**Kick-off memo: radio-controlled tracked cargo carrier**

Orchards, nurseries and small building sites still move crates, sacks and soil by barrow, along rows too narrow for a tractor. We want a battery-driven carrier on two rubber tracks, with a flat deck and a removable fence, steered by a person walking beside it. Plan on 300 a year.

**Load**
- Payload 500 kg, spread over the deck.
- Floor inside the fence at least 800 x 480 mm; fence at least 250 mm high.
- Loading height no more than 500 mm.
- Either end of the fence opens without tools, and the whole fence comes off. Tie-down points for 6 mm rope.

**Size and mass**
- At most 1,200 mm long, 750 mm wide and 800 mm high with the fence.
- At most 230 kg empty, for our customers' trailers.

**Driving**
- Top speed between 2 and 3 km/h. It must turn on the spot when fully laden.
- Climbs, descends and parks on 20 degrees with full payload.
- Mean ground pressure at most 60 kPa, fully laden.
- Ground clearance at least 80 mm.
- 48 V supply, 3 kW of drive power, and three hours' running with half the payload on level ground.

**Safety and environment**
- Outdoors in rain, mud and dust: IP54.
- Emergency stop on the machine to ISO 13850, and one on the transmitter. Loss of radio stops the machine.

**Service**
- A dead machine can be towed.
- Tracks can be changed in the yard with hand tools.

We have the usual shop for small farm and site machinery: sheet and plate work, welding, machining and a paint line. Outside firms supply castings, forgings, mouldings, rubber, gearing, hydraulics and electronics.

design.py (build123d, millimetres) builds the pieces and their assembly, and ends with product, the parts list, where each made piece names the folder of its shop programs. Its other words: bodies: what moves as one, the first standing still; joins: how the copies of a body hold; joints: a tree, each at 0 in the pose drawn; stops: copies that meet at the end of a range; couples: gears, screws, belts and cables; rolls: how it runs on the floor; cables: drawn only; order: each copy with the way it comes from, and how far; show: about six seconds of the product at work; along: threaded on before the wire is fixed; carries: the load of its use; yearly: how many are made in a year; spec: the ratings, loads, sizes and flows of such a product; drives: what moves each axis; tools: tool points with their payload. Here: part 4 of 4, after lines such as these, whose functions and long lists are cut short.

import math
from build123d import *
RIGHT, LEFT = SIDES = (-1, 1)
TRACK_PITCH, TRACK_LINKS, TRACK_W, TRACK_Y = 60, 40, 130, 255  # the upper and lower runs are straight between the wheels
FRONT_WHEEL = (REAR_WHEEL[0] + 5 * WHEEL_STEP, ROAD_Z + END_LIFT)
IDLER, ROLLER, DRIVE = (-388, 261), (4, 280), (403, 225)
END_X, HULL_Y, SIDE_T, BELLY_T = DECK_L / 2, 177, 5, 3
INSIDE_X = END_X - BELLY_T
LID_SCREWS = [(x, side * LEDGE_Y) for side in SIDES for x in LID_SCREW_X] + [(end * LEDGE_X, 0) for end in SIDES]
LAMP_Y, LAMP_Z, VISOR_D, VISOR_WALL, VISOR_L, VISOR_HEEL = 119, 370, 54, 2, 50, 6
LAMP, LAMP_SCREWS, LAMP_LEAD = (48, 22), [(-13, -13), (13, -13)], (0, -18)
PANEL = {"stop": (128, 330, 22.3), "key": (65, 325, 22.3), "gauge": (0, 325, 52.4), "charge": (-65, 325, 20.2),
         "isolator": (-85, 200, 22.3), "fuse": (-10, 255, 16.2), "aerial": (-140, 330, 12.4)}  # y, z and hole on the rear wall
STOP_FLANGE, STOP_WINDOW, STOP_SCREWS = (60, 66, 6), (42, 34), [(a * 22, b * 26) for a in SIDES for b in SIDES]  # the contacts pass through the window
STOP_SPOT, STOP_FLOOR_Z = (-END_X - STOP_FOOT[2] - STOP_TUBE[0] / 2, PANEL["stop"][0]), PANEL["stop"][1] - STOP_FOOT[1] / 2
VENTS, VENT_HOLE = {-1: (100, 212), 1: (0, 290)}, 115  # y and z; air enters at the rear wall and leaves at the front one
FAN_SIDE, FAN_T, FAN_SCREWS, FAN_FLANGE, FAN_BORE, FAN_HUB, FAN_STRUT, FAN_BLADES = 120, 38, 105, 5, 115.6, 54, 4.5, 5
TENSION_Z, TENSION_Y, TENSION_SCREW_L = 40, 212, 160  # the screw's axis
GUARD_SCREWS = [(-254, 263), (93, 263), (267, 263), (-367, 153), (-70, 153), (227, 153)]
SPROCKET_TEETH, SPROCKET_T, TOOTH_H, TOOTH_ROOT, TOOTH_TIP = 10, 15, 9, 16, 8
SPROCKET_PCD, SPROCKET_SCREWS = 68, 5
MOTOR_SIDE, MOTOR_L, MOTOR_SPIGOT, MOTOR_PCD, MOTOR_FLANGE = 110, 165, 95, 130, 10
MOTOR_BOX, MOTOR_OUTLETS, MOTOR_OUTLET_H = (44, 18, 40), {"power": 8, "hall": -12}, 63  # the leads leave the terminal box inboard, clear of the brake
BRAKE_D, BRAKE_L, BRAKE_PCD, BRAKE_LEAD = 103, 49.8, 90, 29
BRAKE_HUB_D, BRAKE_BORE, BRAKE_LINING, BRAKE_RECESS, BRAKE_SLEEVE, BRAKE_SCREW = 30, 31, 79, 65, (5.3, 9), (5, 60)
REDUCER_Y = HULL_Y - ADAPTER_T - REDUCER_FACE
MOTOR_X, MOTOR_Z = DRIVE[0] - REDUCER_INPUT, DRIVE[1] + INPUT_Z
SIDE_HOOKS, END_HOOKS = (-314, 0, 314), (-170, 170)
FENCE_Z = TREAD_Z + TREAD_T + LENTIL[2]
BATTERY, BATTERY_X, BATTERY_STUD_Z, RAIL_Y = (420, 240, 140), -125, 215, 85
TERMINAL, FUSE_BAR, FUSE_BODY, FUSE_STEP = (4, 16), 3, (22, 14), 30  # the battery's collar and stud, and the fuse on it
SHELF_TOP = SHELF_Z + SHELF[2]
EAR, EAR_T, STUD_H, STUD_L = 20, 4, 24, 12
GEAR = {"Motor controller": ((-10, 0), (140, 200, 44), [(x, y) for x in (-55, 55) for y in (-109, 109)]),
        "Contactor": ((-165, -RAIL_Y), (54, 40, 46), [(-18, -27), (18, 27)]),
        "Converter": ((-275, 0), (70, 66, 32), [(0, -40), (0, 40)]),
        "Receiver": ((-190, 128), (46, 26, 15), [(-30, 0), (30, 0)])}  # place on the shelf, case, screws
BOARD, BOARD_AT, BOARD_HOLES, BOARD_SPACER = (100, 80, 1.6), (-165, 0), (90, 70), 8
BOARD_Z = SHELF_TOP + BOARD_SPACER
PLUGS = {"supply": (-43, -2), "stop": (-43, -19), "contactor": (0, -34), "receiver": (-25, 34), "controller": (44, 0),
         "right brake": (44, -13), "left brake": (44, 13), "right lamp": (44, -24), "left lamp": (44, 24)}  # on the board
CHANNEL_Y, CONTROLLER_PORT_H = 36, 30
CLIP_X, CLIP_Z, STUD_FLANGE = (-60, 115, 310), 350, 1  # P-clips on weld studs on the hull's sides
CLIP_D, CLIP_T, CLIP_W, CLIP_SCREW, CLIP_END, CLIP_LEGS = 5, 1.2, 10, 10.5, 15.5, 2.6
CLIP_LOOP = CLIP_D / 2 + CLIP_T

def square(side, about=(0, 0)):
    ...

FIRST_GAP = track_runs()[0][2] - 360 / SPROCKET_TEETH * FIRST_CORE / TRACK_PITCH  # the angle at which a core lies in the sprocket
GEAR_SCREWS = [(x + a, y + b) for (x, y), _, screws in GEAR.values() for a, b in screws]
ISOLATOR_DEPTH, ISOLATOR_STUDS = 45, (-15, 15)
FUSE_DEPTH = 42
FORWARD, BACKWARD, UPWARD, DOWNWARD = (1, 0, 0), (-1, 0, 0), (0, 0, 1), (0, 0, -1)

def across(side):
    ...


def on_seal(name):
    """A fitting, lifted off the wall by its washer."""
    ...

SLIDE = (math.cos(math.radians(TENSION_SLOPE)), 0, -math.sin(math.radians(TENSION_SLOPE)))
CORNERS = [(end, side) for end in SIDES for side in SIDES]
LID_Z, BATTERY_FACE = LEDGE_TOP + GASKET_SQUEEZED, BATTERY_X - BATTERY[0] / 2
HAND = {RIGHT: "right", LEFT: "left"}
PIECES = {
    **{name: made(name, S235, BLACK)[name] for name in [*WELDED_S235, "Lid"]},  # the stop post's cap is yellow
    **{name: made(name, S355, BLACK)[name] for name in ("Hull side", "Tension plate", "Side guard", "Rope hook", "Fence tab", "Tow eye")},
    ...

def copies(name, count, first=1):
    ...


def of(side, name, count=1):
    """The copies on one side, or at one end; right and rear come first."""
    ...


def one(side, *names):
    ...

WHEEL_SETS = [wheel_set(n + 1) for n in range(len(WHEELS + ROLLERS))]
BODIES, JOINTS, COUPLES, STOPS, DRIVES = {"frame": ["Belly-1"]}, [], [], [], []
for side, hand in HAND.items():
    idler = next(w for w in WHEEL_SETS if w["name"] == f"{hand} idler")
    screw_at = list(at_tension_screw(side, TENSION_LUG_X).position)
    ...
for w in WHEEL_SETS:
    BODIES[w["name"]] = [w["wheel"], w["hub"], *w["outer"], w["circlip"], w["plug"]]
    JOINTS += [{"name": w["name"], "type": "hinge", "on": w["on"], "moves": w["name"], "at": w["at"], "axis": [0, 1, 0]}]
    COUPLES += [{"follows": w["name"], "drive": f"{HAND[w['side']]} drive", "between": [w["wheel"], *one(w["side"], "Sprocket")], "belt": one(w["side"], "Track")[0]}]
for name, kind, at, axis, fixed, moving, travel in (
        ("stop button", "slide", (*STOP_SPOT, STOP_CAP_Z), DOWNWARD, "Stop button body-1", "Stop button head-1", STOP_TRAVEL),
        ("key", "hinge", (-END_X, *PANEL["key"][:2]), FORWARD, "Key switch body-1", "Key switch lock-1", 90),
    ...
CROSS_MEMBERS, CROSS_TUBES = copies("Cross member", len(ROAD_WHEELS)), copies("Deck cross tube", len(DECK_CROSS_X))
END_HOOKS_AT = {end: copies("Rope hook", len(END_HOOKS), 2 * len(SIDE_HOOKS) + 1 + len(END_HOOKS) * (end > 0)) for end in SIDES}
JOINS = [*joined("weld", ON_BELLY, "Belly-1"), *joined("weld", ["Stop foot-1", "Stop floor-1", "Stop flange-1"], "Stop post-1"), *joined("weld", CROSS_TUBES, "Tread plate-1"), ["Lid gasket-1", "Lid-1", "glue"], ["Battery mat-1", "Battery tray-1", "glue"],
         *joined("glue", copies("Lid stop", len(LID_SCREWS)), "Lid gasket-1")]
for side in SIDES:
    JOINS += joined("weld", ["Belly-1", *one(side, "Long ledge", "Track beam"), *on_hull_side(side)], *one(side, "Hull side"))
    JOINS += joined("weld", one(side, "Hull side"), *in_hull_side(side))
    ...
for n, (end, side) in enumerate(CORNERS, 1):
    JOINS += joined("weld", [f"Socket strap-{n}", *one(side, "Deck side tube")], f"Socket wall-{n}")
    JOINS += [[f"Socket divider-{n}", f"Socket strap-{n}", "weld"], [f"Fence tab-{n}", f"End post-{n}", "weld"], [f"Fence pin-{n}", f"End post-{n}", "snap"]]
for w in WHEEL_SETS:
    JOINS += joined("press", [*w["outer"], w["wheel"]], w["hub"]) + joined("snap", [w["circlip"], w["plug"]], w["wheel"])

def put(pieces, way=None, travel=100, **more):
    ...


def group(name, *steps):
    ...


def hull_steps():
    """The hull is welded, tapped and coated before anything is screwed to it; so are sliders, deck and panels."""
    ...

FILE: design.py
def fitting_steps():
    steps = [put(["Isolator seal-1", "Charge socket seal-1"], FORWARD, 40), put(["Isolator body-1", "Charge socket-1"], FORWARD, 40),
             put(["Isolator nut-1", "Charge socket nut-1"], BACKWARD, 40), put(["Isolator handle-1", "Charge socket cap-1"], BACKWARD, 40),
             put(["Key switch seal-1", "Charge gauge seal-1", "Key fuse seal-1", "Aerial seal-1"], BACKWARD, 40),
             put(["Key switch body-1", "Key switch lock-1", "Charge gauge-1", "Key fuse-1", "Aerial-1"], BACKWARD, 70),
             put(["Key switch nut-1", "Charge gauge nut-1", "Key fuse nut-1", "Aerial nut-1"], FORWARD, 45),
             put(["Key switch contacts-1"], FORWARD, 20), put(["Key fuse cap-1"], BACKWARD, 30),
             group("stop button", put(["Stop cap-1"]), put(["Stop button seal-1"], UPWARD, 40), put(["Stop button body-1", "Stop button head-1"], UPWARD, 70),
                   put(["Stop button nut-1"], DOWNWARD, 45), put(["Stop button contacts-1"], DOWNWARD, 20)),
             put(["Stop cap seal-1"], UPWARD, 20), put(["@stop button"], UPWARD, 60), put(copies("Stop cap screw", len(STOP_SCREWS)), UPWARD, 40),
             put(copies("Head lamp", 2) + copies("Head lamp lens", 2) + copies("Head lamp seal", 2), FORWARD, 70),
             *[put(copies(name, 4), path=[[-35, 0, 0], [0, 0, 80]]) for name in ("Lamp washer", "Lamp screw")]]
    for side in SIDES:
        steps += [put(of(side, name, len(CLIP_X)), path=[[0, -side * 35, 0], [0, 0, 100]]) for name in ("Cable clip", "Clip washer", "Clip nut")]
    return steps


def vent_steps():
    steps = [put(["Filter seal-1", "Filter base-1"], BACKWARD, 20), put(copies("Fan screw", 4), BACKWARD, 30),
             put(["Fan frame-1", "Fan rotor-1"], path=[[30, 0, 0], [25, -10, 0], [0, 0, 260]]),
             *[put([f"Vent nut-{n}"], path=[[10, 0, 0], [0, 0, math.copysign(15, z)], [55, -12, 0], [0, 0, 260]])
               for n, (_, z) in enumerate(square(FAN_SCREWS), 1)],
             put(["Filter seal-2", "Filter base-2"], FORWARD, 20), put(copies("Vent screw", 4), FORWARD, 30),
             *[put(copies("Vent nut", 2, first), path=[[-7, 0, 0], [0, -side * 30, 0], [-30, 0, 0], [0, 0, 200]]) for side, first in zip(SIDES, (5, 7))]]
    return steps + [put(one(end, name), (end, 0, 0), 30) for end in SIDES for name in ("Filter mat", "Filter cover")]


def drive_steps(side):
    hand, out = HAND[side], across(side)
    return [group(f"{hand} motor", put(one(side, "Motor case", "Motor rotor")), put(one(side, "Motor key", "Brake key"), across(LEFT), 70),
                  put(one(side, "Brake disc", "Brake plate", "Brake body"), BACKWARD, 30), put(of(side, "Brake screw", 3), BACKWARD, BRAKE_SCREW[1])),
            group(f"{hand} gear motor", put(one(side, "Reducer housing", "Reducer wheel", "Reducer pinion")), put([f"@{hand} motor"], BACKWARD, 50),
                  put(of(side, "Motor screw", 4), BACKWARD, 200), put(one(side, "Drive adapter"), out, 20), put(of(side, "Reducer screw", 4), out, 35)),
            put([f"@{hand} gear motor"], path=[[0, -side * 5, 0], [-21, 0, 0], [0, -side * 23, 0], [0, 0, 280]]),
            put(of(side, "Bonded seal ring", 2) + of(side, "Bonded seal lip", 2), out, 20), put(of(side, "Adapter screw", 2), out, 30),
            group(f"{hand} shaft", put(one(side, "Drive shaft")), put(of(side, "Shaft key", 2)[:1], FORWARD, 20)), put([f"@{hand} shaft"], out, 200),
            put(one(side, "Flange gasket"), out, 150),
            put(one(side, "Flange bearing housing", "Flange bearing outer ring", "Flange bearing inner ring"), out, 150),
            put(of(side, "Bearing washer", 4), out, 130), put(of(side, "Bearing screw", 4), out, 170), put(of(side, "Shaft key", 2)[1:], FORWARD, 100),
            put(one(side, "Sprocket hub"), out, 110)]


def running_gear_steps(side):
    hand, out = HAND[side], across(side)
    back = [-v for v in SLIDE]
    steps = [group(f"{hand} screw", put(one(side, "Tension screw")), *[put([nut], back, TENSION_SCREW_L) for nut in of(side, "Thrust nut", 2)]),
             group(f"{hand} slider", put(one(side, "Tension plate")), put(one(side, "Idler boss", "Nut block"), out, 20), put([f"@{hand} screw"], SLIDE, 60)),
             put([f"@{hand} slider"], out, 150), put(of(side, "Clamp washer", 3), out, 130), put(of(side, "Clamp screw", 3), out, 150)]
    for w in [w for w in WHEEL_SETS if w["side"] == side]:
        near, far = zip(w["inner"], w["outer"])  # each is pressed in from its own end, by a flat punch on both rings
        steps += [group(w["name"], put([w["hub"]]), put(list(far), out, 20), put([w["spacer"]], across(-side), 80), put(list(near), across(-side), 20),
                        put([w["axle"]], out, 120), put([w["wheel"]], out, 100), put([w["circlip"]], across(-side), 45)),
                  put([f"@{w['name']}"], out, 150), put([w["plug"]], out, 30)]
    toward_wheel = math.degrees(math.atan2(FRONT_WHEEL[1] - DRIVE[1], FRONT_WHEEL[0] - DRIVE[0]))
    gap_to_wheel = {"at": [DRIVE[0], 0, DRIVE[1]], "axis": [0, 1, 0], "angle": round((FIRST_GAP - toward_wheel) % (360 / SPROCKET_TEETH), 1)}
    return steps + [put(one(side, "Sprocket"), out, 80, turn=gap_to_wheel), put(of(side, "Sprocket screw", SPROCKET_SCREWS), out, 80),
                    put(one(side, "Hub cap"), out, 50), put(one(side, "Hub screw"), out, 70),
                    put(one(side, "Track"), in_place="wound"),  # it is endless: with the idler slid down it is hung on the wheels, and last levered over the sprocket
                    put(one(side, "Side guard"), out, 20), put(of(side, "Guard screw", len(GUARD_SCREWS)), out, 20)]


def electric_steps():
    steps = [put(["Battery mat-1"], UPWARD, 300), group("battery", put(["Battery-1"]), put(["Main fuse-1"], BACKWARD, 20), put(["Fuse nut-1"], BACKWARD, 20)),
             put(["@battery"], UPWARD, 300)]
    for n in (1, 2):
        steps += [group(f"strap {n}", put([f"Battery strap-{n}"]), put([f"Strap pad-{n}"], DOWNWARD, 10)), put([f"@strap {n}"], UPWARD, 160)]
    return steps + [put(copies("Shelf spacer", 4), UPWARD, 160),
                    group("electrics", put(["Shelf-1"]), put([f"{name}-1" for name in GEAR], UPWARD, 10), put(copies("Case screw", len(GEAR_SCREWS)), UPWARD, 60),
                          put(copies("Board spacer", 4), UPWARD, 60), put(["Control board-1"], UPWARD, 50), put(copies("Board screw", 4), UPWARD, 50)),
                    put(["@electrics"], UPWARD, 130), put(copies("Shelf screw", 4), UPWARD, 130),
                    group("lid", put(["Lid-1"]), put(["Lid gasket-1"], DOWNWARD, 10), put(copies("Lid stop", len(LID_SCREWS)), DOWNWARD, 10)),
                    put(["@lid"], UPWARD, 60), *[put(copies(name, len(LID_SCREWS)), UPWARD, 60) for name in ("Lid washer", "Lid screw")]]


def deck_steps():
    steps = [put(["Deck side tube-1"]), put(CROSS_TUBES, UPWARD, 50), put(["Deck side tube-2"], UPWARD, 50), put(copies("Socket wall", 4), UPWARD, 50),
             put(copies("Deck end tube", 2), UPWARD, 50), put(copies("Socket divider", 4), UPWARD, 50), put(copies("Socket strap", 4), UPWARD, 50), put(["Tread plate-1"], UPWARD, 30)]
    for side in SIDES:
        steps += [*[put(of(side, name, len(SIDE_HOOKS)), across(side), 20) for name in ("Hook plate", "Rope hook")], put(END_HOOKS_AT[side], (side, 0, 0), 20)]
    steps += [put(of(end, "Rivet nut", 2), (end, 0, 0), 30) for end in SIDES]
    return [group("deck", *steps), put(["@deck"], UPWARD, 60), put(copies("Deck sleeve", 2), BACKWARD, 40),
            *[put(of(end, "Deck screw", 2), (end, 0, 0), 60) for end in SIDES]]


def fence_steps():
    steps = []
    for kind, names in (("Side", HAND), ("End", {-1: "rear", 1: "front"})):
        for side, name in names.items():
            tabs = [put(of(side, "Fence tab", 2), UPWARD, 40)] if kind == "End" else []
            steps += [group(f"{name} panel", put(one(side, f"{kind} top rail")), put(of(side, f"{kind} post", 2), DOWNWARD, 40), put(of(side, f"{kind} rail", 2), DOWNWARD, 220), *tabs),
                      put([f"@{name} panel"], UPWARD, 360)]
    for n, (end, side) in enumerate(CORNERS, 1):
        steps += [put([f"Post screw-{n}"], across(side), 20), put([f"Fence pin-{n}", f"Fence pin ring-{n}"], (end, 0, 0), 50)]
    return steps


# ---------------------------------------------------------------- wiring


def cable(d, colour, *way):
    return {"d": d, "finish": f"{colour} rubber", "through": [["frame", list(point), list(heading)] for point, heading in way]}


def port(name, end, out=0, y=0, z=STUD_H):
    """On the front or rear face of a case on the shelf."""
    (x0, y0), size, _ = GEAR[name]
    return x0 + end * (size[0] / 2 + out), y0 + y, SHELF_TOP + z


def stud(name, end, y=0):
    return port(name, end, STUD_L, y)


def plug_top(name, y=0):
    return BOARD_AT[0] + PLUGS[name][0], BOARD_AT[1] + PLUGS[name][1] + y, BOARD_Z + BOARD[2] + 5


def behind(name, depth, y=0, z=0):
    return on_seal(name).position.X + depth, PANEL[name][0] + y, PANEL[name][1] + z


RAIL_Z, LANE_Y = SHELF_TOP + STUD_H, HULL_Y - STUD_FLANGE - CLIP_LOOP
POWER_CABLES = [
    cable(8, "red", ((BATTERY_FACE - TERMINAL[0] - FUSE_BAR - FUSE_BODY[1] - STUD_L, -RAIL_Y, BATTERY_STUD_Z - FUSE_STEP), BACKWARD),
          (behind("isolator", ISOLATOR_DEPTH + STUD_L, z=ISOLATOR_STUDS[0]), BACKWARD)),
    cable(8, "red", (behind("isolator", ISOLATOR_DEPTH + STUD_L, z=ISOLATOR_STUDS[1]), FORWARD), ((-378, -RAIL_Y, 268), (1, 0, 6)), ((-330, -RAIL_Y, RAIL_Z), FORWARD),
          (stud("Contactor", -1), FORWARD)),
    cable(8, "red", (stud("Contactor", 1), FORWARD), (stud("Motor controller", -1, -RAIL_Y), FORWARD)),
    cable(8, "black", ((BATTERY_FACE - TERMINAL[1], RAIL_Y, BATTERY_STUD_Z), BACKWARD), ((-405, RAIL_Y, 268), UPWARD), ((-335, RAIL_Y, RAIL_Z), FORWARD),
          (stud("Motor controller", -1, RAIL_Y), FORWARD)),
    cable(6, "black", (behind("charge", 11.5), FORWARD), ((-405, -40, 272), DOWNWARD), ((BATTERY_FACE - 6, 0, BATTERY_STUD_Z), FORWARD)),
    *[cable(d, colour, (port("Motor controller", 1, 6, side * (CHANNEL_Y - MOTOR_OUTLETS[name]), CONTROLLER_PORT_H), FORWARD),
            ((116, side * (CHANNEL_Y - MOTOR_OUTLETS[name]), 338), (1, 0, 0.3)),
            ((MOTOR_X - MOTOR_L + MOTOR_BOX[2] / 2 + MOTOR_OUTLETS[name], side * (REDUCER_Y - MOTOR_BOX[0] / 2), MOTOR_Z + MOTOR_OUTLET_H), across(side)))
      for side in SIDES for name, d, colour in (("power", 11, "orange"), ("hall", 5, "grey"))]]
CONTROL_CABLES = [
    cable(3, "red", (behind("isolator", ISOLATOR_DEPTH + 8, 4, ISOLATOR_STUDS[1]), (0.2, 1, 0)), (behind("fuse", FUSE_DEPTH - 6, z=-7), UPWARD)),
    cable(3, "red", (behind("fuse", FUSE_DEPTH), FORWARD), ((-395, 25, 292), (0, 1, 1)), (behind("key", 45, z=-10), BACKWARD)),
    cable(3, "red", (behind("key", 45, z=10), FORWARD), (port("Converter", -1, y=18, z=14), FORWARD)),
    cable(3, "black", (port("Converter", -1, y=-18, z=14), BACKWARD), ((-362, 0, 265), DOWNWARD), ((BATTERY_FACE - 10, RAIL_Y - 4, BATTERY_STUD_Z), across(LEFT))),
    cable(4, "grey", (behind("gauge", 32), FORWARD), (port("Converter", -1, z=20), FORWARD)),
    cable(3.5, "grey", (port("Converter", 1, z=26), (1, 0, 0.5)), ((-222, 0, SHELF_TOP + 30), FORWARD), (plug_top("supply"), DOWNWARD)),
    *[cable(3.5, "yellow", (plug_top("stop", 4 * k), UPWARD), ((-240, -14 + 4 * k, SHELF_TOP + 44), BACKWARD), ((-320, 30 + 4 * k, SHELF_TOP + 46), (-1, 1, 0)),
            *[((x, STOP_SPOT[1] + 5 * k, PANEL["stop"][1]), BACKWARD) for x in (-460, -484)],
            *[((STOP_SPOT[0], STOP_SPOT[1] + 5 * k, z), UPWARD) for z in (365, on_seal("stop").position.Z - 47)]) for k in SIDES],
    cable(4.5, "grey", (plug_top("contactor"), UPWARD), (port("Contactor", 0, y=GEAR["Contactor"][1][1] / 2, z=36), across(RIGHT))),
    cable(4.5, "grey", (plug_top("receiver"), UPWARD), ((-190, RAIL_Y, SHELF_TOP + 44), across(LEFT)), (port("Receiver", 0, z=GEAR["Receiver"][1][2]), DOWNWARD)),
    cable(3.5, "grey", (plug_top("controller"), UPWARD), ((-107, 0, SHELF_TOP + 29), FORWARD), (port("Motor controller", -1, 6, z=CONTROLLER_PORT_H), FORWARD)),
    cable(3.5, "grey", (port("Converter", 0, y=GEAR["Converter"][1][1] / 2, z=22), (0, 1, 0.3)), ((-330, 105, SHELF_TOP + 20), BACKWARD),
          ((FAN_T - INSIDE_X - 1, VENTS[-1][0], VENTS[-1][1] + FAN_SIDE / 2), DOWNWARD)),
    cable(3, "black", (behind("aerial", 14), FORWARD), ((-385, -80, 356), across(LEFT)), ((-385, 60, 356), across(LEFT)), (port("Receiver", -1, z=11), FORWARD)),
    *[cable(4, "grey", (plug_top(f"{hand} brake"), UPWARD), ((-85, side * 15, CLIP_Z), FORWARD), ((85, side * 15, CLIP_Z), FORWARD), ((112, side * 15, 322), DOWNWARD),
            ((MOTOR_X - MOTOR_L - BRAKE_LEAD, side * (REDUCER_Y - BRAKE_D / 2), MOTOR_Z), across(side))) for side, hand in HAND.items()],
    *[cable(CLIP_D, "black", (plug_top(f"{hand} lamp"), UPWARD), ((-120, side * 60, CLIP_Z), across(side)), ((-118, side * 125, CLIP_Z), across(side)),
            *[((x, side * LANE_Y, CLIP_Z), FORWARD) for x in (CLIP_X[0] - 10, *CLIP_X[1:], CLIP_X[-1] + 40)],
            ((INSIDE_X - 4, side * LAMP_Y, LAMP_Z + LAMP_LEAD[1]), FORWARD)) for side, hand in HAND.items()]]

PAYLOAD, TURN = 500, TRACK_PITCH * SPROCKET_TEETH

def run(way, seconds):
    """Both tracks take it to this way along the floor."""
    return {"move": {"roll": way, **{f"{hand} drive": 360 * way / TURN for hand in HAND.values()}}, "seconds": seconds}


product = {
    "name": "Tracked cargo crawler platform",
    "yearly": 300,
    "pieces": PIECES,
    "bodies": BODIES,
    "joins": JOINS,
    "joints": JOINTS,
    "stops": STOPS,
    "couples": COUPLES,
    "drives": DRIVES,
    "tools": [{"on": "Tread plate-1", "at": [0, 0, FENCE_Z], "payload_kg": PAYLOAD}],
    "rolls": {"along": [1, 0, 0], "wheels": []},  # it runs on its tracks, 600 mm to a turn of the sprockets, and steers by their difference
    # 48 V, 70 A rated, 120 A peak: battery, 100 A fuse on its stud, isolator, contactor, motor controller, on 16 mm2 cable.
    #   Neither pole touches the hull, so it needs no earth. The charge socket goes to the pack's own fused port.
    #   Each motor (35 A rated, 60 A peak) has one channel of the controller, on 3 x 6 mm2, and a six-core cable for its Hall sensors and thermistor.
    #   The controller cuts back the current of a motor whose winding passes 110 C. At rated torque 780 W are lost in the hull, and the fan keeps its air within 30 K of the outside.
    # 48 V, 2 A: from the isolator's output through the 5 A fuse in the rear wall and the key switch to the converter and the gauge.
    # 24 V, 3.5 A: converter to fan (0.28 A) and control board. Three MOSFETs switch the contactor coil (0.25 A), both brakes (2.1 A) and both lamps (0.85 A).
    #   The brakes' coils discharge into a suppressor diode on the board, so that they set at once.
    #   One contact of the stop button lies in the feed of coil and brakes, the other in their return, each on its own cable; the receiver's stop relay lies in the feed too.
    #   Any of the three cuts the drives and sets the brakes without software. The board reads all three and the contactor's auxiliary contact, and won't start if one sticks.
    # 5 V, 0.1 A: regulator on the board, for its processor and the receiver. The board mixes the sticks and sends both speeds to the controller.
    "cables": POWER_CABLES + CONTROL_CABLES,  # plugs, cable ties and the hose round the stop button's cables in the wall are not drawn
    "order": [*hull_steps(), *fitting_steps(), *drive_steps(RIGHT), *drive_steps(LEFT), *vent_steps(), *running_gear_steps(RIGHT), *running_gear_steps(LEFT),
              *electric_steps(), *deck_steps(), *fence_steps()],
    "show": [{"move": {"isolator": 90, "key": 90}, "seconds": 0.4}, {"light": True, "seconds": 0.3}, run(2 * TURN, 2.7), run(0, 2.7)],
    "carries": [{"on": ["Tread plate-1"], "newtons": PAYLOAD * 9.8}],
    # The three hours are for half the payload on level ground.
    "spec": {"size": [1082, 650, 726], "grams": 204000, "volts": 48, "watts": 3000, "ip": 54, "run_hours": 3},
}
